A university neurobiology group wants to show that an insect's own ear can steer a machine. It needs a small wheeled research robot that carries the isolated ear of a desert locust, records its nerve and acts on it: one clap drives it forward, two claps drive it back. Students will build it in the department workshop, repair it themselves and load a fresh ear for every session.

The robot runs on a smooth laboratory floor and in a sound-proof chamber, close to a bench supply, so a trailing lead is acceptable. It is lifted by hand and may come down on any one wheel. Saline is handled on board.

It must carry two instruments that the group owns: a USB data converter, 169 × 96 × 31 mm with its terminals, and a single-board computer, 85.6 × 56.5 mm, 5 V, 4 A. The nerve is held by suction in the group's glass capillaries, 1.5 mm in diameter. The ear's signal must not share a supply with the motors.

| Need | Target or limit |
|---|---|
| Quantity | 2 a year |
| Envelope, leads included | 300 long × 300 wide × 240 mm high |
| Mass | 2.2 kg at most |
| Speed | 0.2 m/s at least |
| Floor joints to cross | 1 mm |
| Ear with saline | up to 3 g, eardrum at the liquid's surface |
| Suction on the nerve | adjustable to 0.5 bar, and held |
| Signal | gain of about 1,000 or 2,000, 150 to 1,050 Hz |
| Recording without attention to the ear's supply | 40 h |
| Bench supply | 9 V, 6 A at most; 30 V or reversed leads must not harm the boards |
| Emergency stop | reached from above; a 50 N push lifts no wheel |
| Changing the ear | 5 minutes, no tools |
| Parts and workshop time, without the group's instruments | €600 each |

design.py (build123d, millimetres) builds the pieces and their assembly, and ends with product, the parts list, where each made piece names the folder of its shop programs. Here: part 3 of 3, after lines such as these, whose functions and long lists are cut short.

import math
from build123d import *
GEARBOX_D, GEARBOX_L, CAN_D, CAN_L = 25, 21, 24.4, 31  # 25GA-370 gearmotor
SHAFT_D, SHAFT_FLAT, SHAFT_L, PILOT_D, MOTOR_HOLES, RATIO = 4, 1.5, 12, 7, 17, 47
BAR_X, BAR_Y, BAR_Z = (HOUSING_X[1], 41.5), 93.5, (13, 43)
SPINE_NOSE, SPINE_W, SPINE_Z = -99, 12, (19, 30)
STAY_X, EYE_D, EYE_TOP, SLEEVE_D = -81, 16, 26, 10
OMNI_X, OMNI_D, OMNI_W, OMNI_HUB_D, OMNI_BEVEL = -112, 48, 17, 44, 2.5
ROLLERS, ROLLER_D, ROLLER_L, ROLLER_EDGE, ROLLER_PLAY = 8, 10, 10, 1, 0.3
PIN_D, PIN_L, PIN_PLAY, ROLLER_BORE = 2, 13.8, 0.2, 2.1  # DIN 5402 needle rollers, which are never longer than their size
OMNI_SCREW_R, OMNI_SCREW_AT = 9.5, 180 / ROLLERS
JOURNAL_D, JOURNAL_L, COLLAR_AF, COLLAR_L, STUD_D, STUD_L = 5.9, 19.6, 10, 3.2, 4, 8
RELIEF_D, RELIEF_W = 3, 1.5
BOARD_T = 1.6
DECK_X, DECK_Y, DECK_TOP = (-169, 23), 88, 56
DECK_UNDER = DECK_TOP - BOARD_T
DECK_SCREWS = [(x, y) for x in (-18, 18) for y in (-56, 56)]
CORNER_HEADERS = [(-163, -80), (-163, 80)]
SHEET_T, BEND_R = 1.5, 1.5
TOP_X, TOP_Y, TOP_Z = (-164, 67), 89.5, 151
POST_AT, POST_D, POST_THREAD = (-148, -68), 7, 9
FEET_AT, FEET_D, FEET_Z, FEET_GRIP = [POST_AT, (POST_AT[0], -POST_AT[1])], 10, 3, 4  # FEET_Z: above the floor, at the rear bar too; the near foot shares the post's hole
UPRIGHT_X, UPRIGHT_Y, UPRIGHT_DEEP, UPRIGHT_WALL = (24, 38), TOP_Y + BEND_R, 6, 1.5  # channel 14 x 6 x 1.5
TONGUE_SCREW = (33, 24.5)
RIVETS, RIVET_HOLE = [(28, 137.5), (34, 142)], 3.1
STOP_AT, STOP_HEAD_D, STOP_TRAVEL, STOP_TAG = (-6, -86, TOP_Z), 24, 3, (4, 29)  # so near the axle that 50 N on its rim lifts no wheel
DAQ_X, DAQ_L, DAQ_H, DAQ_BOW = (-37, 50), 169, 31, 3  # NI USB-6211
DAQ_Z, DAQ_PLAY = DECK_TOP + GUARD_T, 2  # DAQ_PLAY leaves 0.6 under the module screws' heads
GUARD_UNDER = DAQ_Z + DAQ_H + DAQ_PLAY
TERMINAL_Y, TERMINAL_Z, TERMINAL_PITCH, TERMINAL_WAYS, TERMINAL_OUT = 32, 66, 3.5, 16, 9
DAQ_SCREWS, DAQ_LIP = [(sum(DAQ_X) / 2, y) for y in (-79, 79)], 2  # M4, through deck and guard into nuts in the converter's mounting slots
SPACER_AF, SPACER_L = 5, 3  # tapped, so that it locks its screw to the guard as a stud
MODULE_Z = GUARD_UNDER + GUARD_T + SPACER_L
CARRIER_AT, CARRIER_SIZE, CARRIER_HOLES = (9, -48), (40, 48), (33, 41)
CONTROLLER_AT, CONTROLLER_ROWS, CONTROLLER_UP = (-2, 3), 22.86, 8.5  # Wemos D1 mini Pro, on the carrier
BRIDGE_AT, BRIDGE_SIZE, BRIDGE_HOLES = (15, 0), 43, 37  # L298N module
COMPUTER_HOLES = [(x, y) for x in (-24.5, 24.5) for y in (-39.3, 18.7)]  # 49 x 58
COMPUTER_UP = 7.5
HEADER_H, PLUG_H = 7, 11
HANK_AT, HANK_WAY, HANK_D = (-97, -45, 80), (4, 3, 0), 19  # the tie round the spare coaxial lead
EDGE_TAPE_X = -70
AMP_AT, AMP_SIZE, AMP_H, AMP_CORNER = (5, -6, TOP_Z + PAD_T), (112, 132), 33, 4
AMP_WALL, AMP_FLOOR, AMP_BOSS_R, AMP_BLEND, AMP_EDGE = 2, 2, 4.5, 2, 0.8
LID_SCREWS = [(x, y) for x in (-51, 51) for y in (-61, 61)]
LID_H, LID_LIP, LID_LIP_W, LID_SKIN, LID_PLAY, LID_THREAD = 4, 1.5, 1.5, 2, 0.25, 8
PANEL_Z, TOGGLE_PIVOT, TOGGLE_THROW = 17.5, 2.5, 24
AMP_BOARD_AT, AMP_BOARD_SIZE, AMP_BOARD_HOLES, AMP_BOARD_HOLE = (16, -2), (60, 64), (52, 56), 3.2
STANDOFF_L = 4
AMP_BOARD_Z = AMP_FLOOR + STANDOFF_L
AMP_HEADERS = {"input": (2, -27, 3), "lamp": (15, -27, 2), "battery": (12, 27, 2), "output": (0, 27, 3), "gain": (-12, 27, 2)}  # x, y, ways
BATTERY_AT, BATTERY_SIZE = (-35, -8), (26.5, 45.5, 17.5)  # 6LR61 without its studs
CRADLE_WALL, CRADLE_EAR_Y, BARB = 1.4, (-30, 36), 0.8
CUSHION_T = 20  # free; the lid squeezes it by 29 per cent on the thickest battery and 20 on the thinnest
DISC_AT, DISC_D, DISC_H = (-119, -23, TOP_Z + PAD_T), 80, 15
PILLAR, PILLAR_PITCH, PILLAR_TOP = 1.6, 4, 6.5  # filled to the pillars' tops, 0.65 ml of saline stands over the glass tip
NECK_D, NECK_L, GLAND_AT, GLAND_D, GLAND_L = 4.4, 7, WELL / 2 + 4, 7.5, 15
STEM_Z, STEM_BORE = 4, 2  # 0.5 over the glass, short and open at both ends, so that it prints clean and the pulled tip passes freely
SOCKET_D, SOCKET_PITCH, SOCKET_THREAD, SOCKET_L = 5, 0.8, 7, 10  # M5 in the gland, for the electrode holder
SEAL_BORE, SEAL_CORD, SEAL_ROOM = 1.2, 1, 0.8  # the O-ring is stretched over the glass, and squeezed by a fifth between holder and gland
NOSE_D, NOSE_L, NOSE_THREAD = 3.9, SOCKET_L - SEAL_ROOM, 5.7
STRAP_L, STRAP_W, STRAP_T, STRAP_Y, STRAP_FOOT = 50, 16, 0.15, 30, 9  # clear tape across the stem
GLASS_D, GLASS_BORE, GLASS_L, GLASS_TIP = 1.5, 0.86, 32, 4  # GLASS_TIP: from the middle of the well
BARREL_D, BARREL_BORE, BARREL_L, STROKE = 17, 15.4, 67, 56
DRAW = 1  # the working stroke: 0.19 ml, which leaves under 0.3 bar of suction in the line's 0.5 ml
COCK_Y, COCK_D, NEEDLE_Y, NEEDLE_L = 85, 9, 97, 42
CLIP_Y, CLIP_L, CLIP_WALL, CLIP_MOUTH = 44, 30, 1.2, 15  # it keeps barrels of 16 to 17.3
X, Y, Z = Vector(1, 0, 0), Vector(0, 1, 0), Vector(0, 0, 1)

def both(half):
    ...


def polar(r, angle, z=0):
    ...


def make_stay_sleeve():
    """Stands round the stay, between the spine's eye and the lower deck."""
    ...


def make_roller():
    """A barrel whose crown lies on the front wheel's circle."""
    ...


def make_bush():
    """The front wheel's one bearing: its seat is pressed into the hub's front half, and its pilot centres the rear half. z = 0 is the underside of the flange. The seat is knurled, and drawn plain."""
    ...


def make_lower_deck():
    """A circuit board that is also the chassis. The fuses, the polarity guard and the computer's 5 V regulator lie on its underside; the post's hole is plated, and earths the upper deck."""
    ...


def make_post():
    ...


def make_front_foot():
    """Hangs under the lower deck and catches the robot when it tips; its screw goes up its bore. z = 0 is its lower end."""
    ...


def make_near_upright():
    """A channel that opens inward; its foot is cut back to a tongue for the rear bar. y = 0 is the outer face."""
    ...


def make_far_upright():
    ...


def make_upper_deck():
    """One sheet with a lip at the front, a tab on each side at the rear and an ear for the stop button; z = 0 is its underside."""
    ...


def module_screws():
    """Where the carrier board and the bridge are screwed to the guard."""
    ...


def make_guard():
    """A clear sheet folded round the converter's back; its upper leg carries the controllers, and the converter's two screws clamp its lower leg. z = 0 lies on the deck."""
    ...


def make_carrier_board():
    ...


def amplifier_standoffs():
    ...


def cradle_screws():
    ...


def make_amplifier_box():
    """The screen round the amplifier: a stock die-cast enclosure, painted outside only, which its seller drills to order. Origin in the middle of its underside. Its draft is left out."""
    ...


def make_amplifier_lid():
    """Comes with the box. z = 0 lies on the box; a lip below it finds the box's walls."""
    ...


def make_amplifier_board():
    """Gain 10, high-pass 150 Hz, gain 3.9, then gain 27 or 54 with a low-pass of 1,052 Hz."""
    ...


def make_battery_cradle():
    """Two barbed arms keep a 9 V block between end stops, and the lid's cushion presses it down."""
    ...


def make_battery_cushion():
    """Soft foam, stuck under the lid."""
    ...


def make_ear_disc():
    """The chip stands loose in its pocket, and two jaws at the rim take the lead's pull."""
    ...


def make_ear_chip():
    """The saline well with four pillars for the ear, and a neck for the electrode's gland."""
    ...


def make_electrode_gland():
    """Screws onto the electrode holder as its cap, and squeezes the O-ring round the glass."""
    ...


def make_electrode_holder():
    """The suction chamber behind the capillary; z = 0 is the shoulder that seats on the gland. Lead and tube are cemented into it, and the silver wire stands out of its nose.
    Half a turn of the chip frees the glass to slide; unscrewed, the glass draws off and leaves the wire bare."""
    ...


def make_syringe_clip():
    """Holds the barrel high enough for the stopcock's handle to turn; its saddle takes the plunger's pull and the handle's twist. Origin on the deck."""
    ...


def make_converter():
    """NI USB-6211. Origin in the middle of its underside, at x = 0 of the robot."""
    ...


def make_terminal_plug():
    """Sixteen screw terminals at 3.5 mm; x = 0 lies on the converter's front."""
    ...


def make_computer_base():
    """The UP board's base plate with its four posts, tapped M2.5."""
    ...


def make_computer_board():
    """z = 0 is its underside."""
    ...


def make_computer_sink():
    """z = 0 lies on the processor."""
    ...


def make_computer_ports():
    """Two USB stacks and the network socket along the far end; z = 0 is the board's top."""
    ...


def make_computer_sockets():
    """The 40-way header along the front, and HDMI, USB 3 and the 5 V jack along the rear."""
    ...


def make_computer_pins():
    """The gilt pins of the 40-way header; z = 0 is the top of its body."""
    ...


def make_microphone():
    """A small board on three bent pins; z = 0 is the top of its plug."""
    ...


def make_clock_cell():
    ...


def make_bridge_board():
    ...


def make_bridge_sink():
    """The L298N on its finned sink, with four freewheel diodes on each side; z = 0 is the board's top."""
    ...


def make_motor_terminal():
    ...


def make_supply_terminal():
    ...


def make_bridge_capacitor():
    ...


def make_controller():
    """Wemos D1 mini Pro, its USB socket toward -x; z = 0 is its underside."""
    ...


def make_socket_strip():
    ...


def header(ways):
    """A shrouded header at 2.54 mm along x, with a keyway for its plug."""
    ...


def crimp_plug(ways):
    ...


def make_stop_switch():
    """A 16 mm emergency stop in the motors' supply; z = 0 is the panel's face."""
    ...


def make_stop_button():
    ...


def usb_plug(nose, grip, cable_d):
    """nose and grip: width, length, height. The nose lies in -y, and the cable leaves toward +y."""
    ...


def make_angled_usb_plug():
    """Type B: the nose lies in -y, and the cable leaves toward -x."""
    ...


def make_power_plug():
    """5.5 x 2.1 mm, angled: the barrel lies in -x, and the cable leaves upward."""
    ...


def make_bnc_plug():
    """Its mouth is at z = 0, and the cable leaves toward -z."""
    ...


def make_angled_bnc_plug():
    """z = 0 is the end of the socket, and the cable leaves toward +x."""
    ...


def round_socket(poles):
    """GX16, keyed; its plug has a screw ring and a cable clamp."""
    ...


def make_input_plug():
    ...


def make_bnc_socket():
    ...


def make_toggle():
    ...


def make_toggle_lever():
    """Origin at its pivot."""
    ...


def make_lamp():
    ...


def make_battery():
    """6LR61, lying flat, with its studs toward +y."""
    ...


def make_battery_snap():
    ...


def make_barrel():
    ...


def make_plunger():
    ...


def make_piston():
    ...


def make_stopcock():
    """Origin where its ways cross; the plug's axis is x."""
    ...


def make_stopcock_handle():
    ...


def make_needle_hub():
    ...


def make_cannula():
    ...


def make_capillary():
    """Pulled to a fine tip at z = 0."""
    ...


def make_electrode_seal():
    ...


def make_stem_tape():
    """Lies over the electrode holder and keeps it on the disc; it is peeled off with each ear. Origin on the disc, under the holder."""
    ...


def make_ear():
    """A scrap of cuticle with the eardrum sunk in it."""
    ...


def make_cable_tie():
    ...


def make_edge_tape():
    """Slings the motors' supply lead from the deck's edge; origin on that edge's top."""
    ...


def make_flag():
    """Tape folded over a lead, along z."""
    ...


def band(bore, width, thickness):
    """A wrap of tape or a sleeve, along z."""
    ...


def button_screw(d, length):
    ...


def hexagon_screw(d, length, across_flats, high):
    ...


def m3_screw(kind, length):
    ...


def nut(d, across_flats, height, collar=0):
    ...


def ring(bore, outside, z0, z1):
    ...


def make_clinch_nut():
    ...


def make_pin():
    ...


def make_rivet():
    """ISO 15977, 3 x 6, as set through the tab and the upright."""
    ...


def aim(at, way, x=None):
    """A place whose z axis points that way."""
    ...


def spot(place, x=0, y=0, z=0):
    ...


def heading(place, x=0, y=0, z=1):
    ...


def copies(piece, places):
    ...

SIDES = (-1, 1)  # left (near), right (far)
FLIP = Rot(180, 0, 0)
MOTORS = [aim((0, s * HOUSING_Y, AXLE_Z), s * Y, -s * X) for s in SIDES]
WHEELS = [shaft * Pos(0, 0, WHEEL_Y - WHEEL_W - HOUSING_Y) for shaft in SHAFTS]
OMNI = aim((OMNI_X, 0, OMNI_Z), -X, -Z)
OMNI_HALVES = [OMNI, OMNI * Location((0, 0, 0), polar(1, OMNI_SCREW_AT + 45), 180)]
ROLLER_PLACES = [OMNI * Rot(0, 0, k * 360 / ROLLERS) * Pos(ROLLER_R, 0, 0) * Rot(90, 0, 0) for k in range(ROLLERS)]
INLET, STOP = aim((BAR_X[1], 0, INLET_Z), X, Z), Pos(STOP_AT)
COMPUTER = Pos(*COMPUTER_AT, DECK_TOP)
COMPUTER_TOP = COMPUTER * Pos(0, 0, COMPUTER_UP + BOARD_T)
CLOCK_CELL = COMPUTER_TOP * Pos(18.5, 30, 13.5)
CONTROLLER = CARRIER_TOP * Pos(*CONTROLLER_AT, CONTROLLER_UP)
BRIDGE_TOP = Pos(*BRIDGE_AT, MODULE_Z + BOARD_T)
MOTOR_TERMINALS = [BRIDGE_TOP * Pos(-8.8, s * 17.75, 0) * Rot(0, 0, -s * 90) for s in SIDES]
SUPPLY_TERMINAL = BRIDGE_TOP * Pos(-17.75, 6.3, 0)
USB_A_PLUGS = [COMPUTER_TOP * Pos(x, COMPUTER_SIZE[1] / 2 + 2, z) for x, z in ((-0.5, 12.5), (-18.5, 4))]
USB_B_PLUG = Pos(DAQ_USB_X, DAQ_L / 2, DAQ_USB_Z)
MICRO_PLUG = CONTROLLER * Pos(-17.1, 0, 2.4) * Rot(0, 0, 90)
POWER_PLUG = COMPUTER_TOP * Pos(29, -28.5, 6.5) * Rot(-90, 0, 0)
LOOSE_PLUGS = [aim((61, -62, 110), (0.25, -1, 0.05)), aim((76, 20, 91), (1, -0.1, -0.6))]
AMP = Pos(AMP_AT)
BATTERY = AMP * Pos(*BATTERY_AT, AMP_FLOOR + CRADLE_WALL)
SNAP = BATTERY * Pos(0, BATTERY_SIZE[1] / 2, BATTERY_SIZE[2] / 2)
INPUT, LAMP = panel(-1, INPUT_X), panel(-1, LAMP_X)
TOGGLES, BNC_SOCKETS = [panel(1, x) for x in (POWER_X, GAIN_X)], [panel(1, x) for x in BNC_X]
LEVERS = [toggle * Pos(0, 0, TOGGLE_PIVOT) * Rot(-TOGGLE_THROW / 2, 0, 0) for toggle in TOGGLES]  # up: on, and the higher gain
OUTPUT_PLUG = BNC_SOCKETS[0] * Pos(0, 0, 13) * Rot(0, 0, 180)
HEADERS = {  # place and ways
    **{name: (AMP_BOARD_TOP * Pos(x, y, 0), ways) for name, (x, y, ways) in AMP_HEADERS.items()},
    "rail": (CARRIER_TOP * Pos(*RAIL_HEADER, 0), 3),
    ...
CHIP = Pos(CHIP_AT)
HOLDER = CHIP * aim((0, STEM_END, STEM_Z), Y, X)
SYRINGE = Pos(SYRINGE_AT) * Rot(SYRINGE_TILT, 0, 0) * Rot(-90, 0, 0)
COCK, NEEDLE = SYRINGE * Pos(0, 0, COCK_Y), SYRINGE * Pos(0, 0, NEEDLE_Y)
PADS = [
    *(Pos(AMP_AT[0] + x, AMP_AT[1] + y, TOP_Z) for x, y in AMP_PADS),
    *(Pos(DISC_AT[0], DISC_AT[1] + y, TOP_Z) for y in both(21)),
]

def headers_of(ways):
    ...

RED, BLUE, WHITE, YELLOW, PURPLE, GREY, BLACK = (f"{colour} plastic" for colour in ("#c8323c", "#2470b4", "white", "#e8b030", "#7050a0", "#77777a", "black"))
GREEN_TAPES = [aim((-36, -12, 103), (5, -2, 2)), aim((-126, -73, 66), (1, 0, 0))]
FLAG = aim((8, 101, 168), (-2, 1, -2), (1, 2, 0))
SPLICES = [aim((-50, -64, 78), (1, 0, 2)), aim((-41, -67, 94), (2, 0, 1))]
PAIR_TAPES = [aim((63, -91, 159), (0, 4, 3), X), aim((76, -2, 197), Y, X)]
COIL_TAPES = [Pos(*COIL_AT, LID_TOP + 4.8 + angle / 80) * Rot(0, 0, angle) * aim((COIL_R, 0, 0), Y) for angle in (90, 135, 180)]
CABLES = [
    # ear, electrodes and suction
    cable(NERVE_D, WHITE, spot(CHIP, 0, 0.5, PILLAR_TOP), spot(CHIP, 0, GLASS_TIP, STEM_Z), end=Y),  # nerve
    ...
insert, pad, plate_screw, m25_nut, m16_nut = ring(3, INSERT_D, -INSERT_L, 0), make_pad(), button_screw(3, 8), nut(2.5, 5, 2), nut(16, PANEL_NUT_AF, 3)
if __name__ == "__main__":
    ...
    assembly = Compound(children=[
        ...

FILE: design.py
        OMNI * Pos(0, 0, OMNI_W / 2) * make_bush(),  # Bush-1
        *copies(m3_screw("countersunk", 12), [half * Pos(polar(OMNI_SCREW_R, OMNI_SCREW_AT + turn, OMNI_W / 2)) for half in OMNI_HALVES for turn in (0, 180)]),  # Hub screw
        *copies(make_roller(), ROLLER_PLACES),  # Roller
        *copies(make_pin(), [place * Pos(0, 0, -PIN_L / 2) for place in ROLLER_PLACES]),  # Roller pin
        Pos(0, 0, DECK_UNDER) * make_lower_deck(),  # Lower deck-1
        *copies(button_screw(3, 6), [Pos(x, y, DECK_TOP) for x, y in DECK_SCREWS]),  # Deck screw
        Pos(STAY_X, 0, DECK_TOP) * button_screw(5, 45),  # Stay-1
        Pos(STAY_X, 0, EYE_TOP) * make_stay_sleeve(),  # Stay sleeve-1
        Pos(STAY_X, 0, SPINE_Z[0] - 1) * ring(5.3, 10, 0, 1),  # Stay washer-1
        Pos(STAY_X, 0, SPINE_Z[0] - 1) * FLIP * nut(5, 8, 4.7, 1.5),  # Stay nut-1
        Pos(*CORNER_HEADERS[0], DECK_TOP + PLUG_H) * make_microphone(),  # Microphone-1
        *copies(header(2), headers_of(2)),  # Two-way header
        *copies(header(3), headers_of(3)),  # Three-way header
        *copies(header(4), headers_of(4)),  # Four-way header
        *copies(crimp_plug(2), headers_of(2)),  # Two-way plug
        *copies(crimp_plug(3), headers_of(3)),  # Three-way plug
        *copies(crimp_plug(4), headers_of(4)),  # Four-way plug
        COMPUTER * make_computer_base(),  # Computer base-1
        COMPUTER * Pos(0, 0, COMPUTER_UP) * make_computer_board(),  # Computer board-1
        COMPUTER_TOP * Pos(0, 0, 2) * make_computer_sink(),  # Computer heat sink-1
        COMPUTER_TOP * make_computer_ports(),  # Computer ports-1
        COMPUTER_TOP * make_computer_sockets(),  # Computer sockets-1
        COMPUTER_TOP * Pos(0, 0, 5) * make_computer_pins(),  # Computer pins-1
        CLOCK_CELL * make_clock_cell(),  # Clock cell-1
        *copies(button_screw(2.5, 5), [COMPUTER * Pos(x, y, -BOARD_T) * FLIP for x, y in COMPUTER_HOLES]),  # Computer screw
        *copies(button_screw(2.5, 5), [COMPUTER_TOP * Pos(x, y, 0) for x, y in COMPUTER_HOLES]),  # Computer board screw
        POWER_PLUG * make_power_plug(),  # Power plug-1
        *copies(usb_plug((12, 9, 4.5), (16, 20, 8), 4), USB_A_PLUGS),  # USB A plug
        USB_B_PLUG * make_angled_usb_plug(),  # USB B plug-1
        MICRO_PLUG * usb_plug((6.8, 4.6, 1.8), (10.5, 18, 7), 3.5),  # Micro USB plug-1
        Pos(0, 0, DECK_TOP) * make_guard(),  # Guard-1
        *copies(pad, PADS),  # Pad
        Pos(0, 0, DAQ_Z) * make_converter(),  # Converter-1
        *copies(nut(4, 7, 2), [Pos(x, y, DAQ_Z + DAQ_LIP) * Rot(0, 0, 90) for x, y in DAQ_SCREWS]),  # Converter nut
        *copies(hexagon_screw(4, 8, 7, 2.8), [Pos(x, y, DECK_UNDER) * FLIP for x, y in DAQ_SCREWS]),  # Converter screw
        *copies(make_terminal_plug(), [Pos(DAQ_X[0], y, TERMINAL_Z) for y in both(TERMINAL_Y)]),  # Converter terminals
        *copies(button_screw(2.5, 10), [Pos(x, y, GUARD_UNDER) * FLIP for x, y in module_screws()]),  # Module screw
        *copies(nut(2.5, SPACER_AF, SPACER_L), [Pos(x, y, MODULE_Z - SPACER_L) for x, y in module_screws()]),  # Spacer
        *copies(m25_nut, [Pos(x, y, MODULE_Z + BOARD_T) for x, y in module_screws()]),  # Module nut
        Pos(*CARRIER_AT, MODULE_Z) * make_carrier_board(),  # Carrier board-1
        *copies(make_socket_strip(), [CONTROLLER * Pos(0, y, -CONTROLLER_UP) for y in both(CONTROLLER_ROWS / 2)]),  # Socket strip
        CONTROLLER * make_controller(),  # Controller-1
        Pos(*BRIDGE_AT, MODULE_Z) * make_bridge_board(),  # Bridge board-1
        BRIDGE_TOP * make_bridge_sink(),  # Bridge heat sink-1
        *copies(make_bridge_capacitor(), [BRIDGE_TOP * Pos(x, y, 0) for x, y in ((-10.5, -7), (-3.5, 5))]),  # Bridge capacitor
        *copies(make_motor_terminal(), MOTOR_TERMINALS),  # Motor terminal
        SUPPLY_TERMINAL * make_supply_terminal(),  # Supply terminal-1
        *copies(make_bnc_plug(), LOOSE_PLUGS),  # BNC plug
        aim(HANK_AT, HANK_WAY, Z) * Rot(0, 0, -70) * make_cable_tie(),  # Cable tie-1
        *copies(band(4, 12, 1.2), GREEN_TAPES),  # Marking tape
        *copies(band(1.6, 13, 1.4), SPLICES),  # Butt splice
        *copies(band(9.4, 10, 0.4), PAIR_TAPES + COIL_TAPES),  # Binding tape
        FLAG * make_flag(),  # Flag-1
        Pos(EDGE_TAPE_X, -DECK_Y, DECK_TOP) * make_edge_tape(),  # Edge tape-1
        Pos(*POST_AT, DECK_TOP) * make_post(),  # Post-1
        Pos(*POST_AT, TOP_Z) * m3_screw("pan", 8),  # Post screw-1
        *copies(make_front_foot(), [Pos(x, y, FEET_Z) for x, y in FEET_AT]),  # Front foot
        *copies(m3_screw("cap", 10), [Pos(x, y, DECK_UNDER - FEET_GRIP) * FLIP for x, y in FEET_AT]),  # Foot screw
        Pos(*FEET_AT[1], DECK_TOP) * nut(3, 5.5, 2.4),  # Foot nut-1
        Pos(0, -UPRIGHT_Y, 0) * make_near_upright(),  # Near upright-1
        Pos(0, UPRIGHT_Y, 0) * Rot(0, 0, 180) * make_far_upright(),  # Far upright-1
        *copies(make_clinch_nut(), [aim((TONGUE_SCREW[0], s * (UPRIGHT_Y - UPRIGHT_WALL), TONGUE_SCREW[1]), -s * Y) for s in SIDES]),  # Upright nut
        *copies(m3_screw("countersunk", 8), [aim((TONGUE_SCREW[0], s * BAR_Y, TONGUE_SCREW[1]), s * Y) for s in SIDES]),  # Upright screw
        Pos(0, 0, TOP_Z - SHEET_T) * make_upper_deck(),  # Upper deck-1
        *copies(make_rivet(), [aim((x, s * (UPRIGHT_Y + SHEET_T), z), s * Y) for s in SIDES for x, z in RIVETS]),  # Rivet
        STOP * make_stop_switch(),  # Stop switch-1
        STOP * make_stop_button(),  # Stop button-1
        STOP * Pos(0, 0, -SHEET_T) * FLIP * m16_nut,  # Stop nut-1
        AMP * make_amplifier_box(),  # Amplifier box-1
        AMP * Pos(0, 0, AMP_H) * make_amplifier_lid(),  # Amplifier lid-1
        *copies(m3_screw("countersunk", 10), [AMP * Pos(x, y, AMP_H + LID_H) for x, y in LID_SCREWS]),  # Lid screw
        *copies(nut(3, 5.5, STANDOFF_L), [AMP * Pos(x, y, AMP_FLOOR) for x, y in amplifier_standoffs()]),  # Standoff
        AMP * Pos(*AMP_BOARD_AT, AMP_BOARD_Z) * make_amplifier_board(),  # Amplifier board-1
        *copies(button_screw(3, 12), [AMP * Pos(x, y, 0) * FLIP for x, y in amplifier_standoffs()]),  # Board screw
        *copies(nut(3, 5.5, 2.4), [AMP * Pos(x, y, AMP_BOARD_Z + BOARD_T) for x, y in amplifier_standoffs()]),  # Board nut
        AMP * Pos(*BATTERY_AT, AMP_FLOOR) * make_battery_cradle(),  # Battery cradle-1
        *copies(plate_screw, [AMP * Pos(x, y, 0) * FLIP for x, y in cradle_screws()]),  # Cradle screw

        *copies(nut(3, 5.5, 2.4, 1.6), [AMP * Pos(x, y, AMP_FLOOR + CRADLE_WALL) for x, y in cradle_screws()]),  # Cradle nut
        BATTERY * make_battery(),  # Battery-1
        AMP * Pos(*BATTERY_AT, AMP_H + LID_H - LID_SKIN - CUSHION_T) * Rot(0, 0, 90) * make_battery_cushion(),  # Battery cushion-1
        SNAP * make_battery_snap(),  # Battery snap-1
        INPUT * round_socket(3),  # Input socket-1
        INPUT * Pos(0, 0, -AMP_WALL) * FLIP * m16_nut,  # Input nut-1
        INPUT * make_input_plug(),  # Input plug-1
        LAMP * make_lamp(),  # Lamp-1
        *copies(make_toggle(), TOGGLES),  # Toggle switch
        *copies(make_toggle_lever(), LEVERS),  # Toggle lever
        *copies(nut(6, 8, 1.6), [LAMP * Pos(0, 0, -AMP_WALL) * FLIP * Rot(0, 0, 90), *TOGGLES]),  # Panel nut
        *copies(make_bnc_socket(), BNC_SOCKETS),  # BNC socket
        *copies(nut(9.5, 12.7, 2.4), [place * Pos(0, 0, -AMP_WALL) * FLIP for place in BNC_SOCKETS]),  # BNC nut
        OUTPUT_PLUG * make_angled_bnc_plug(),  # Output plug-1
        Pos(DISC_AT) * make_ear_disc(),  # Ear disc-1
        CHIP * make_ear_chip(),  # Ear chip-1
        CHIP * aim((0, GLAND_AT, STEM_Z), Y) * make_electrode_gland(),  # Electrode gland-1
        CHIP * aim((0, GLASS_TIP, STEM_Z), Y) * make_capillary(),  # Capillary-1
        HOLDER * make_electrode_holder(),  # Electrode holder-1
        HOLDER * Pos(0, 0, -NOSE_L - SEAL_ROOM / 2) * make_electrode_seal(),  # Electrode seal-1
        CHIP * Pos(0, STRAP_Y, 0) * make_stem_tape(),  # Stem tape-1
        CHIP * Pos(0, 0, PILLAR_TOP) * make_ear(),  # Locust ear-1
        Pos(*spot(SYRINGE, z=CLIP_Y)[:2], TOP_Z) * make_syringe_clip(),  # Syringe clip-1
        SYRINGE * make_barrel(),  # Syringe barrel-1
        SYRINGE * make_plunger(),  # Plunger-1
        SYRINGE * make_piston(),  # Piston-1
        COCK * make_stopcock(),  # Stopcock-1
        COCK * make_stopcock_handle(),  # Stopcock handle-1
        NEEDLE * make_needle_hub(),  # Needle hub-1
        NEEDLE * make_cannula(),  # Cannula-1
    ])

    # ============================================================ product
    def each(name, *numbers):
        return [f"{name}-{k}" for k in numbers]

    def run(name, first, last):
        return each(name, *range(first, last + 1))

    def made(folder, material, finish, **more):
        return {"folder": folder, "material": material, "finish": finish, **more}

    def bought(name, finish, material, grams, **more):
        return {"bought": name, "finish": finish, "material": material, "grams": grams, **more}

    def thread(male, d, pitch, start, end):
        return {"male": male, "d": d, "pitch": pitch, "from": list(start), "to": list(end)}

    def axial(male, d, pitch, z0, z1):
        return [thread(male, d, pitch, (0, 0, z0), (0, 0, z1))]

    def put(names, way=None, travel=40):
        step = {"put": [names] if isinstance(names, str) else names}
        return step if way is None else {**step, "from": list(way), "travel": travel}

    def group(name, *steps):
        return {"group": name, "steps": list(steps)}

    def connector(name, part):
        """The copy of the header or plug that HEADERS has under that name."""
        place, ways = HEADERS[name]
        return f"{ {2: 'Two', 3: 'Three', 4: 'Four'}[ways]}-way {part}-{[n for n in HEADERS if HEADERS[n][1] == ways].index(name) + 1}"

    def connectors(part, *names):
        return [connector(name, part) for name in names]

    MOTOR, GEARBOX = "RF-370 brushed DC motor 6 V 6100 rpm, 1.8 A and 11 mNm at stall", "25 mm spur gearbox 47:1"
    COMPUTER_UNIT = "UP board single-board computer 5 V 4 A"
    CONVERTER = "NI USB-6211 16-bit converter, 5 V by USB"
    BRIDGE = "L298N dual H-bridge motor driver board with screw terminals, 7 to 35 V, 2 A a channel"
    ENCLOSURE = "die-cast aluminium enclosure with lid, light grey, drilled to order"
    STOP_UNIT = "emergency stop button 16 mm, latching, twist to release, one breaking contact, 30 V 5 A"
    MOTOR_JOINT = "keyed in-line connector, 2 poles, 3 A"
    STEEL, NICKEL = "mild steel S235", "nickel"
    pieces = {
        "Drive housing": made("drive_housing", "PETG", BLACK),
        "Motor plate": made("motor_plate", "aluminium 5052-H32", "black paint"),
        "Rear bar": made("rear_bar", "PETG", BLACK),
        "Spine": made("spine", "PETG", BLACK),
        "Wheel hub": made("wheel_hub", "PETG", BLACK),
        "Coupling": made("coupling", "brass C360", "brass"),
        "Hub cap": made("hub_cap", "rubber NR", "black rubber"),
        "Tyre": made("tyre", "rubber NR", "black rubber"),
        "Front hub": made("front_hub", "PETG", BLACK),
        "Roller": made("roller", "acetal (POM)", "white plastic"),
        "Bush": made("bush", "brass C360", "brass"),
        "Axle": made("axle", "stainless steel 303", "stainless steel", threads=[*axial(True, STUD_D, 0.7, -STUD_L, -RELIEF_W), *axial(True, STUD_D, 0.7, COLLAR_L + JOURNAL_L + STUD_L, COLLAR_L + JOURNAL_L + RELIEF_W)]),
        "Stay sleeve": made("stay_sleeve", "brass C360", "brass"),
        "Lower deck": made("lower_deck", "FR4", "#4f7d5c plastic"),
        "Post": made("post", "aluminium 6061-T6", "aluminium"),
        "Front foot": made("front_foot", "aluminium 6061-T6", "aluminium"),
        "Near upright": made("near_upright", "aluminium 6063-T6", "aluminium"),
        "Far upright": made("far_upright", "aluminium 6063-T6", "aluminium"),
        "Upper deck": made("upper_deck", "aluminium 5052-H32", "aluminium"),
        "Guard": made("guard", "PET", "clear"),
        "Pad": made("pad", "foam", "black rubber"),
        "Carrier board": made("carrier_board", "FR4", "#2f8a5a plastic"),
        "Amplifier board": made("amplifier_board", "FR4", "#2f8a5a plastic"),
        "Battery cradle": made("battery_cradle", "PETG", BLACK),
        "Battery cushion": made("battery_cushion", "foam", "black rubber"),
        "Ear disc": made("ear_disc", "PLA", "white plastic"),
        "Ear chip": made("ear_chip", "resin", "#dcd0a4 plastic"),
        "Electrode gland": made("electrode_gland", "PC", "#dcd0a4 plastic", threads=axial(False, SOCKET_D, SOCKET_PITCH, GLAND_L, GLAND_L - SOCKET_THREAD)),
        "Electrode holder": made("electrode_holder", "PC", "#dcd0a4 plastic", threads=axial(True, SOCKET_D, SOCKET_PITCH, -NOSE_THREAD, -RELIEF_W)),
        "Syringe clip": made("syringe_clip", "PETG", "clear"),
        "Gearbox plate": bought(GEARBOX, "zinc steel", STEEL, 6),
        "Pinion": bought(GEARBOX, "brass", "brass C360", 0.2),
        "Gearbox": bought(GEARBOX, "zinc steel", STEEL, 30, threads=[thread(False, 3, 0.5, (x, 0, 0), (x, 0, -4.5)) for x in both(MOTOR_HOLES / 2)]),
        "Output shaft": bought(GEARBOX, "steel", STEEL, 4),
        "Motor stator": bought(MOTOR, "zinc steel", STEEL, 33, threads=[thread(False, 2.5, 0.45, (x, 0, -GEARBOX_L), (x, 0, -GEARBOX_L - 1.5)) for x in both(MOTOR_HOLES / 2)]),
        "Motor rotor": bought(MOTOR, "copper", "copper", 21),
        "Motor fuse": bought("resettable fuse, radial, holds 0.65 A, trips at 1.3 A, 60 V", YELLOW, "PBT-GF30", 0.4),
        "Motor plug": bought(MOTOR_JOINT, RED, "PA6", 0.4),
        "Motor socket": bought(MOTOR_JOINT, RED, "PA6", 0.4),
        "Axle insert": bought("heat-set insert M4 x 8, 6.3 over its knurl, for a hole of 5.6", "brass", "brass C360", 1.1, threads=axial(False, STUD_D, 0.7, 0, -STUD_L)),
        "Roller pin": bought("needle roller DIN 5402 2 x 13.8, hardened and ground", "steel", "bearing steel 100Cr6", 0.33),
        "Amplifier box": bought(ENCLOSURE, "#d8d7d2 paint", "aluminium A380", 172, threads=[thread(False, 3, 0.5, (x, y, AMP_H), (x, y, AMP_H - LID_THREAD)) for x, y in LID_SCREWS]),
        "Amplifier lid": bought(ENCLOSURE, "#d8d7d2 paint", "aluminium A380", 90),
        "Standoff": bought("hexagon spacer M3 x 4, tapped through", NICKEL, "brass C360", 0.6, threads=axial(False, 3, 0.5, 0, STANDOFF_L)),
        "Computer base": bought(COMPUTER_UNIT, "aluminium", "aluminium 5052-H32", 20, threads=[thread(False, 2.5, 0.45, (x, y, 0), (x, y, COMPUTER_UP)) for x, y in COMPUTER_HOLES]),
        "Computer board": bought(COMPUTER_UNIT, "#2c6b4a plastic", "FR4", 24),
        "Computer heat sink": bought(COMPUTER_UNIT, "#9a9ea1 paint", "aluminium 6063-T6", 26),
        "Computer ports": bought(COMPUTER_UNIT, NICKEL, STEEL, 14),
        "Computer sockets": bought(COMPUTER_UNIT, BLACK, "PBT-GF30", 8),
        "Computer pins": bought(COMPUTER_UNIT, "brass", "phosphor bronze", 1),
        "Microphone": bought("MEMS microphone module with amplifier, 5 V 1 mA", "#c8402a plastic", "FR4", 0.8),
        "Clock cell": bought("sleeved clock cell CR2032 with leads, 3 V", BLACK, "PVC", 4),
        "Converter": bought(CONVERTER, "#f1eee6 plastic", "PC-ABS", 169),
        "Converter terminals": bought(CONVERTER, BLACK, "PA6", 18),
        "Bridge board": bought(BRIDGE, "#c8402a plastic", "FR4", 6),
        "Bridge heat sink": bought(BRIDGE, "black paint", "aluminium 6063-T6", 13),
        "Bridge capacitor": bought(BRIDGE, "aluminium", "aluminium 1050-H14", 1),
        "Motor terminal": bought(BRIDGE, "#1e78c8 plastic", "PA6", 1.5),
        "Supply terminal": bought(BRIDGE, "#1e78c8 plastic", "PA6", 2),
        "Controller": bought("Wemos D1 mini Pro microcontroller module, 5 V by USB", "#1c4f94 plastic", "FR4", 3),
        "Socket strip": bought("socket strip 1 x 8, 2.54 mm", BLACK, "PBT-GF30", 0.8),
        **{f"{word}-way header": bought(f"keyed header 1 x {ways}, 2.54 mm, 4 A", BLACK, "PBT-GF30", 0.2 * ways) for word, ways in (("Two", 2), ("Three", 3), ("Four", 4))},
        **{f"{word}-way plug": bought(f"keyed crimp plug 1 x {ways}, 2.54 mm, 4 A", BLACK, "PBT-GF30", 0.2 * ways) for word, ways in (("Two", 2), ("Three", 3), ("Four", 4))},
        "Spacer": bought("hexagon spacer M2.5 x 3, tapped through", NICKEL, "brass C360", 0.4, threads=axial(False, 2.5, 0.45, 0, SPACER_L)),
        "Supply socket": bought("GX16 panel socket, 2 poles, 7 A", NICKEL, "zinc", 11, threads=axial(True, 16, 1, 0, -9)),  # the plug for its outer thread comes with the bench lead
        "Stop button": bought(STOP_UNIT, "#d02020 plastic", "PC", 3),
        "Stop switch": bought(STOP_UNIT, BLACK, "PBT-GF30", 9, threads=axial(True, 16, 1, 0, -10)),
        "Power plug": bought("angled DC plug 5.5 x 2.1, 5 A", BLACK, "PVC", 4),
        "USB A plug": bought("USB type A plug of a lead", BLACK, "PVC", 7),
        "USB B plug": bought("angled USB type B plug of a lead", "#2d4f9e plastic", "PVC", 8),
        "Micro USB plug": bought("micro USB plug of a lead", BLACK, "PVC", 3),
        "BNC plug": bought("BNC plug of a coaxial lead", NICKEL, "brass C360", 11),
        "Output plug": bought("angled BNC plug of a coaxial lead", NICKEL, "brass C360", 16),
        "BNC socket": bought("BNC panel socket, 3/8-32", NICKEL, "brass C360", 8, threads=axial(True, 9.5, 0.8, 0, -8)),
        "BNC nut": bought("panel nut 3/8-32", NICKEL, "brass C360", 1.4, threads=axial(False, 9.5, 0.8, 0, 2.4)),
        "Input socket": bought("GX16 panel socket, 3 poles", NICKEL, "zinc", 11, threads=[*axial(True, 16, 1, 0, -9), *axial(True, 16, 1, 2, 7)]),
        **{name: bought("panel nut M16 x 1", NICKEL, "zinc", 2.5, threads=axial(False, 16, 1, 0, 3)) for name in ("Input nut", "Supply nut", "Stop nut")},
        "Input plug": bought("GX16 cable plug, 3 poles", NICKEL, "zinc", 17, threads=axial(False, 16, 1, 2.5, 7)),
        "Lamp": bought("red LED panel lamp 6 mm, 2 V 3 mA", "#a01020 plastic", "PC", 1.5, threads=axial(True, 6, 0.75, 0, -10)),
        "Toggle switch": bought("miniature toggle switch, 28 V 3 A", NICKEL, "brass C360", 4, threads=axial(True, 6, 0.75, -AMP_WALL, 5)),
        "Toggle lever": bought("miniature toggle switch, 28 V 3 A", NICKEL, "brass C360", 0.6),
        "Panel nut": bought("panel nut M6 x 0.75, 8 across flats", NICKEL, "brass C360", 0.4, threads=axial(False, 6, 0.75, 0, 1.6)),
        "Battery": bought("alkaline battery 6LR61, 9 V 550 mAh", "#303030 paint", STEEL, 46),
        "Battery snap": bought("snap connector for a 9 V battery", BLACK, "PVC", 2),
        "Syringe barrel": bought("syringe 10 ml, Luer slip", "clear", "PP", 3.2),
        "Plunger": bought("syringe 10 ml, Luer slip", "white plastic", "PP", 2.8),
        "Piston": bought("syringe 10 ml, Luer slip", "black rubber", "rubber", 1),
        "Stopcock": bought("Luer stopcock", "clear", "PC", 1.2),
        "Stopcock handle": bought("Luer stopcock", "#1668c0 plastic", "HDPE", 1),
        "Needle hub": bought("blunt needle 18 gauge, Luer", "#2aa58a plastic", "PP", 0.3),
        "Cannula": bought("blunt needle 18 gauge, Luer", "stainless steel", "stainless steel 304", 0.15),
        "Capillary": bought("borosilicate capillary 1.5 x 0.86, pulled", "clear", "glass", 0.12),
        "Locust ear": bought("ear of a desert locust", "#d98a2b plastic", "tissue", 0.04, prop=True),
        "Cable tie": bought("cable tie 4.5 mm", WHITE, "PA6", 0.6, flexible=True),
        "Marking tape": bought("wrap of green marking tape", "#58c020 plastic", "PVC", 0.3, flexible=True),
        "Flag": bought("flag of green marking tape", "#58c020 plastic", "PVC", 0.1, flexible=True),
        "Binding tape": bought("wrap of black insulating tape", BLACK, "PVC", 0.2, flexible=True),
        "Edge tape": bought("strip of white adhesive tape", WHITE, "PVC", 0.2, flexible=True),
        "Stem tape": bought("strip of clear adhesive tape", "clear", "PET", 0.1, flexible=True),
        "Butt splice": bought("insulated crimp splice", BLUE, "PVC", 0.6),
        "Rivet": bought("blind rivet ISO 15977 3 x 6", "aluminium", "aluminium 5052-H32", 0.2, set=True),
        **{name: {"bought": size} for name, size in {
            "Insert": "INSERT M3x5", "Electrode seal": "ORING 1.2x1", "Converter screw": "ISO4017 M4x8", "Converter nut": "ISO4035 M4", "Wheel screw": "ISO10642 M3x8",
            "Motor screw": "ISO7380 M3x6", "Plate screw": "ISO7380 M3x8", "Deck screw": "ISO7380 M3x6", "Board screw": "ISO7380 M3x12", "Board nut": "ISO4032 M3", "Cradle screw": "ISO7380 M3x8", "Cradle nut": "ISO10511 M3",
            "Gearbox screw": "ISO7380 M2.5x4", "Computer board screw": "ISO7380 M2.5x5", "Computer screw": "ISO7380 M2.5x5", "Module screw": "ISO7380 M2.5x10", "Module nut": "ISO4032 M2.5",
            "Base screw": "ISO4762 M3x16", "Foot screw": "ISO4762 M3x10", "Foot nut": "ISO4032 M3", "Post screw": "ISO7045 M3x8", "Set screw": "ISO4026 M3x4",
            "Hub screw": "ISO10642 M3x12", "Lid screw": "ISO10642 M3x10", "Upright screw": "ISO10642 M3x8", "Upright nut": "CLINCH M3",
            "Stay": "ISO7380 M5x45", "Stay nut": "ISO7040 M5", "Stay washer": "ISO7089 M5", "Axle washer": "ISO7089 M4", "Axle nut": "ISO10511 M4",
        }.items()},
    }

    HANDS = (("left", 1), ("right", 2))
    bodies = {
        "frame": ["Drive housing-1"],
        **{f"{hand} wheel": [f"Wheel hub-{k}", f"Tyre-{k}", f"Output shaft-{k}", f"Set screw-{k}", f"Coupling-{k}", f"Wheel screw-{k}", f"Hub cap-{k}"] for hand, k in HANDS},
        **{f"{hand} rotor": [f"Motor rotor-{k}", f"Pinion-{k}"] for hand, k in HANDS},
        "front wheel": [*run("Front hub", 1, 2), "Bush-1", *run("Hub screw", 1, 4), *run("Insert", 17, 20), *run("Roller pin", 1, ROLLERS)],
        **{f"roller {k}": [f"Roller-{k}"] for k in range(1, ROLLERS + 1)},
        "plunger": ["Plunger-1", "Piston-1"],
        "stopcock handle": ["Stopcock handle-1"],
        "power toggle": ["Toggle lever-1"],
        "gain toggle": ["Toggle lever-2"],
        "stop switch": ["Stop button-1"],
    }

    def hinge(name, on, place, axis, **more):
        return {"name": name, "type": "hinge", "on": on, "moves": name, "at": spot(place), "axis": tuple(axis), **more}

    joints = [
        *(hinge(f"{hand} {part}", "frame", MOTORS[k - 1], -Y) for hand, k in HANDS for part in ("wheel", "rotor")),
        hinge("front wheel", "frame", OMNI, X),
        *(hinge(f"roller {k + 1}", "front wheel", place, heading(place)) for k, place in enumerate(ROLLER_PLACES)),
        {"name": "plunger", "type": "slide", "on": "frame", "moves": "plunger", "at": spot(SYRINGE, z=BARREL_L / 2), "axis": heading(SYRINGE, z=-1), "range": [0, STROKE], "holds_by": ["Piston-1", "Syringe barrel-1"]},
        hinge("stopcock handle", "frame", COCK, X, holds_by=["Stopcock handle-1", "Stopcock-1"]),
        *(hinge(name, "frame", LEVERS[k], -X, range=[0, TOGGLE_THROW], holds_by=[f"Toggle lever-{k + 1}", f"Toggle switch-{k + 1}"]) for k, name in enumerate(("power toggle", "gain toggle"))),
        {"name": "stop switch", "type": "slide", "on": "frame", "moves": "stop switch", "at": STOP_AT, "axis": tuple(-Z), "range": [0, STOP_TRAVEL], "holds_by": ["Stop button-1", "Stop switch-1"]},
    ]

    def joined(how, others, base):
        return [[other, base, how] for other in others]

    DECK_HEADERS = ("supply", "stop", "computer", "near corner", "far corner")
    joins = [
        *joined("press", run("Insert", 1, 16), "Drive housing-1"),  # all inserts are knurled and melted in
        ["Axle insert-1", "Spine-1", "press"], ["Bush-1", "Front hub-1", "press"], *([f"Pinion-{k}", f"Motor rotor-{k}", "press"] for k in (1, 2)),
        *joined("solder", ["Computer ports-1", "Computer sockets-1"], "Computer board-1"), ["Computer pins-1", "Computer sockets-1", "solder"], ["Computer heat sink-1", "Computer board-1", "glue"],
        ["Clock cell-1", "Computer ports-1", "glue"], ["Edge tape-1", "Lower deck-1", "glue"],
        *(join for k in (1, 2) for join in ([f"Hub cap-{k}", f"Wheel hub-{k}", "press"], [f"Tyre-{k}", f"Wheel hub-{k}", "glue"], *joined("press", run("Insert", 15 + 2 * k, 16 + 2 * k), f"Front hub-{k}"))),
        *(join for k in (1, 2) for join in ([f"Motor fuse-{k}", f"Motor stator-{k}", "solder"], [f"Motor plug-{k}", f"Motor socket-{k}", "press"])),
        *joined("solder", connectors("header", *DECK_HEADERS), "Lower deck-1"), ["Microphone-1", connector("near corner", "plug"), "solder"],
        *joined("solder", [*run("Socket strip", 1, 2), *connectors("header", "rail", "logic")], "Carrier board-1"),
        *joined("solder", connectors("header", *AMP_HEADERS), "Amplifier board-1"),
        *joined("solder", [connector("bridge", "header"), *run("Motor terminal", 1, 2), "Supply terminal-1", "Bridge heat sink-1", *run("Bridge capacitor", 1, 2)], "Bridge board-1"),
        *([connector(name, "plug"), connector(name, "header"), "press"] for name in HEADERS),  # this and the other plugs hold by their contacts' springs and friction latches
        *joined("press", run("Socket strip", 1, 2), "Controller-1"),
        *joined("press", run("USB A plug", 1, 2), "Computer ports-1"),
        ["USB B plug-1", "Converter-1", "press"], ["Micro USB plug-1", "Controller-1", "press"], ["Power plug-1", "Computer sockets-1", "press"],
        *joined("glue", run("Pad", 1, 6), "Upper deck-1"), *joined("glue", run("Pad", 1, 4), "Amplifier box-1"), *joined("glue", run("Pad", 5, 6), "Ear disc-1"), ["Battery cushion-1", "Amplifier lid-1", "glue"],
        *joined("stake", run("Rivet", 1, 4), "Upper deck-1"), *joined("stake", run("Rivet", 1, 2), "Near upright-1"), *joined("stake", run("Rivet", 3, 4), "Far upright-1"),
        ["Upright nut-1", "Near upright-1", "press"], ["Upright nut-2", "Far upright-1", "press"],  # self-clinching
        ["Battery-1", "Battery cradle-1", "snap"], ["Battery snap-1", "Battery-1", "press"], ["Output plug-1", "BNC socket-1", "press"],  # the snap has press studs and the BNC plug a bayonet
        ["Electrode gland-1", "Ear chip-1", "glue"], ["Capillary-1", "Electrode seal-1", "press"], *joined("glue", ["Ear disc-1", "Electrode holder-1"], "Stem tape-1"),  # the tape peels off; the chip lifts out of the disc and unscrews from the holder
        ["Locust ear-1", "Ear chip-1", "rests"],  # the saline and its nerve in the capillary hold it too
        ["Syringe clip-1", "Upper deck-1", "glue"], ["Syringe barrel-1", "Syringe clip-1", "snap"], *joined("press", ["Syringe barrel-1", "Needle hub-1"], "Stopcock-1"),  # Luer cones
    ]  # Tape wraps, flag, splices and tie hold on their cables; axle, set screws, wheel screws, motor screws and module nuts take thread locker; neither is listed

    def drive_steps(k, out):
        """A gearmotor on its plate goes into the housing's end. The gearmotor is bought whole; the steps before its fuse are its maker's."""
        return [
            group(
                f"gearmotor {k}", put([f"Motor stator-{k}", f"Motor rotor-{k}"]), put(f"Gearbox plate-{k}", out), put(run("Gearbox screw", 2 * k - 1, 2 * k), out), put(f"Pinion-{k}", out),
                put([f"Gearbox-{k}", f"Output shaft-{k}"], out), put(f"Motor fuse-{k}", -out), put(f"Motor plate-{k}", out), put(run("Motor screw", 2 * k - 1, 2 * k), out),
            ),
            put(f"@gearmotor {k}", out, 70), put(run("Plate screw", 4 * k - 3, 4 * k), out),
        ]

    def wheel_steps(k, out):
        """The set screw is tightened in the open, before the wheel covers it."""
        return [
            put(f"Coupling-{k}", out), put(f"Set screw-{k}", heading(WHEELS[k - 1], 0, 1, 0), 12),
            group(f"wheel {k}", put(f"Wheel hub-{k}"), put(f"Tyre-{k}", out)), put(f"@wheel {k}", out), put(f"Wheel screw-{k}", out), put(f"Hub cap-{k}", out),
        ]

    def hub_half(k, out, *last):
        return group(f"front hub {k}", put(f"Front hub-{k}"), put(run("Insert", 15 + 2 * k, 16 + 2 * k), -out), *last)

    order = [
        put("Drive housing-1"),
        put(run("Insert", 1, 4), -Y), put(run("Insert", 5, 8), Y), put(run("Insert", 9, 10), X), put(run("Insert", 11, 12), -X), put(run("Insert", 13, 16), Z),
        *drive_steps(1, -Y), *drive_steps(2, Y),
        group("rear bar", put("Rear bar-1"), put("Supply nut-1", Z), put("Supply socket-1", X)), put("@rear bar", X), put(run("Base screw", 1, 2), X),
        group("spine", put("Spine-1"), put("Axle insert-1", -X)), put("@spine", -X), put(run("Base screw", 3, 4), -X),
        put("Axle-1", -X),
        hub_half(1, -X, put("Bush-1", -X)), hub_half(2, X),
        *(group(f"roller {k + 1}", put(f"Roller-{k + 1}"), put(f"Roller pin-{k + 1}", heading(place))) for k, place in enumerate(ROLLER_PLACES)),
        group("front wheel", put("@front hub 2"), *(put(f"@roller {k}", -X) for k in range(1, ROLLERS + 1)), put("@front hub 1", -X), put(run("Hub screw", 1, 2), -X), put(run("Hub screw", 3, 4), X)),
        put("@front wheel", -X), put("Axle washer-1", -X), put("Axle nut-1", -X),
        group(
            "lower deck", put("Lower deck-1"), put(connector("supply", "header"), -Z), put(connectors("header", *DECK_HEADERS[1:]), Z),
            put(["Computer base-1", "Computer board-1", "Computer heat sink-1", "Computer ports-1", "Computer sockets-1", "Computer pins-1"], Z), put(run("Computer board screw", 1, 4), Z), put("Clock cell-1", Z),  # screws and cell come fitted
            put(run("Computer screw", 1, 4), -Z),
            put("Post-1", Z), put(run("Front foot", 1, 2), -Z, 60), put(run("Foot screw", 1, 2), -Z, 60), put("Foot nut-1", Z),
        ),
        put("Stay sleeve-1", Z), put("@lower deck", Z, 60), put(run("Deck screw", 1, 4), Z), put("Stay-1", Z, 60), put("Stay washer-1", -Z), put("Stay nut-1", -Z), put(connector("supply", "plug"), -Z, 15),
        group("carrier", put("Carrier board-1"), put([*run("Socket strip", 1, 2), *connectors("header", "rail", "logic")], Z)),
        group("bridge", put(["Bridge board-1", "Bridge heat sink-1", *run("Bridge capacitor", 1, 2), *run("Motor terminal", 1, 2), "Supply terminal-1"]), put(connector("bridge", "header"), Z)),  # the module's bare pins are changed for a keyed header, and its enable jumpers for soldered links
        group("converter", put(["Converter-1", *run("Converter terminals", 1, 2)]), put("Converter nut-1", -Y), put("Converter nut-2", Y)),
        group(
            "guard", put("Guard-1"), put(run("Module screw", 1, 8), -Z, 60), put(run("Spacer", 1, 8), Z), put("@carrier", Z), put("@bridge", Z), put(run("Module nut", 1, 8), Z),
            put("Controller-1", Z), put("@converter", -X, 110),
        ),
        put("@guard", Z, 60), put(run("Converter screw", 1, 2), -Z, 15),
        *wheel_steps(1, -Y), *wheel_steps(2, Y),
        put([*run("USB A plug", 1, 2), "USB B plug-1"], Y), put("Micro USB plug-1", -X), put("Power plug-1", X, 20),
        put(connectors("plug", "rail", "logic", "bridge", *DECK_HEADERS[1:]), Z), put("Microphone-1", Z),
        put(run("Butt splice", 1, 2), Z), put(run("Motor socket", 1, 2), X), put(run("Motor plug", 1, 2), Z, 8), put(run("BNC plug", 1, 2), X),  # they come crimped on their wires
        {**put("Cable tie-1"), "in_place": "tied"}, {**put(run("Marking tape", 1, 2)), "in_place": "wound"}, put("Edge tape-1", -Y),
        group("near upright", put("Near upright-1"), put("Upright nut-1", Y)),
        group("far upright", put("Far upright-1"), put("Upright nut-2", -Y)),
        put("@near upright", Z), put("@far upright", Z), put("Upright screw-1", -Y), put("Upright screw-2", Y),
        group("upper deck", put("Upper deck-1"), put(["Stop switch-1", "Stop button-1"], Z), put("Stop nut-1", -Z)),
        put("@upper deck", Z), put("Post screw-1", Z), put(run("Rivet", 1, 2), -Y), put(run("Rivet", 3, 4), Y),
        group("amplifier board", put("Amplifier board-1"), put(connectors("header", *AMP_HEADERS), Z)),
        group("battery", put("Battery-1"), put("Battery snap-1", Y)),
        group("lid", put("Amplifier lid-1"), put("Battery cushion-1", -Z)),
        group(
            "amplifier", put("Amplifier box-1"), put([*run("Board screw", 1, 4), *run("Cradle screw", 1, 2)], -Z), put(run("Standoff", 1, 4), Z),
            put(["Input socket-1", "Lamp-1"], -Y), put(["Input nut-1", "Panel nut-1"], Y, 20),
            put(run("BNC socket", 1, 2), Y), put(run("BNC nut", 1, 2), -Y, 20),
            {**put([*run("Toggle switch", 1, 2), *run("Toggle lever", 1, 2)]), "path": [(0, -8.5, 0), heading(LEVERS[0], z=-15), (0, 0, 40)]},
            {**put(run("Panel nut", 2, 3)), "path": [(0, 5.5, 0), heading(LEVERS[0], z=20)]},
            put("@amplifier board", Z), put(run("Board nut", 1, 4), Z), put(connectors("plug", *AMP_HEADERS), Z),
            put("Battery cradle-1", Z), put(run("Cradle nut", 1, 2), Z), put("@battery", Z),
            put("@lid", Z), put(run("Lid screw", 1, 4), Z), put(run("Pad", 1, 4), -Z),
        ),
        put("@amplifier", Z), put("Input plug-1", -Y), put("Output plug-1", Y), {**put([*run("Binding tape", 1, 5), "Flag-1"]), "in_place": "wound"},
        put([*run("Pad", 5, 6), "Syringe clip-1"], Z), put("Ear disc-1", Z),
        group("electrode", put("Electrode holder-1"), put("Capillary-1", -Y), put("Electrode seal-1", -Y)),
        group("chip", put("Ear chip-1"), put("Electrode gland-1", Y)), group("ear module", put("@electrode"), put("@chip", -Y, 50)), put("@ear module", Z), put("Stem tape-1", Z),
        group("syringe", put(["Syringe barrel-1", "Plunger-1", "Piston-1"]), put(["Stopcock-1", "Stopcock handle-1"], heading(SYRINGE)), put(["Needle hub-1", "Cannula-1"], heading(SYRINGE))),
        put("@syringe", heading(SYRINGE, 0, -1, 0)), put("Locust ear-1", Z),
    ]

    product = {
        "name": "Ear-Bot, a research rover with a locust's ear",
        "yearly": 2,
        "pieces": pieces,
        "bodies": bodies,
        "joins": joins,
        "joints": joints,
        "couples": [{"follows": f"{hand} rotor", "drive": f"{hand} wheel", "ratio": RATIO, "between": [f"Pinion-{k}", f"Output shaft-{k}"], "unit": True} for hand, k in HANDS],
        # The controller ramps the motors to 1 m/s2 at most; from 2.4 m/s2 the front wheel would lift.
        "drives": [{"joint": f"{hand} wheel", "by": [f"Motor stator-{k}", f"Motor rotor-{k}"], "rated": 0.1, "peak": 0.3, "speed": 600, "brake": False} for hand, k in HANDS],
        "rolls": {"along": [-1, 0, 0], "wheels": [["left wheel", "Tyre-1"], ["right wheel", "Tyre-2"], ["roller 1", "Roller-1"]]},
        "tools": [{"on": "Ear chip-1", "at": spot(CHIP, z=PILLAR_TOP), "payload_kg": 0.003}],  # the ear in its saline
        "cables": CABLES,
        "order": order,
        "show": [
            {"move": {"plunger": DRAW}, "seconds": 0.6},
            {"move": {"stopcock handle": 90}, "seconds": 0.6},
            {"move": {"roll": 180}, "seconds": 1.5},
            {"move": {"roll": 0}, "seconds": 1.5},
            {"move": {"stop switch": STOP_TRAVEL}, "seconds": 0.5},
        ],
        "spec": {
            "grams": 1800,
            "volts": 9,
            "flows": [{"of": "air", "bar": 0.5, "in": spot(NEEDLE, z=NEEDLE_L - 2), "out": spot(SYRINGE, z=BARREL_L + 2), "open": {"stopcock handle": 0}, "shut": {"stopcock handle": 90}, "bore": 0.6}],
        },
    }
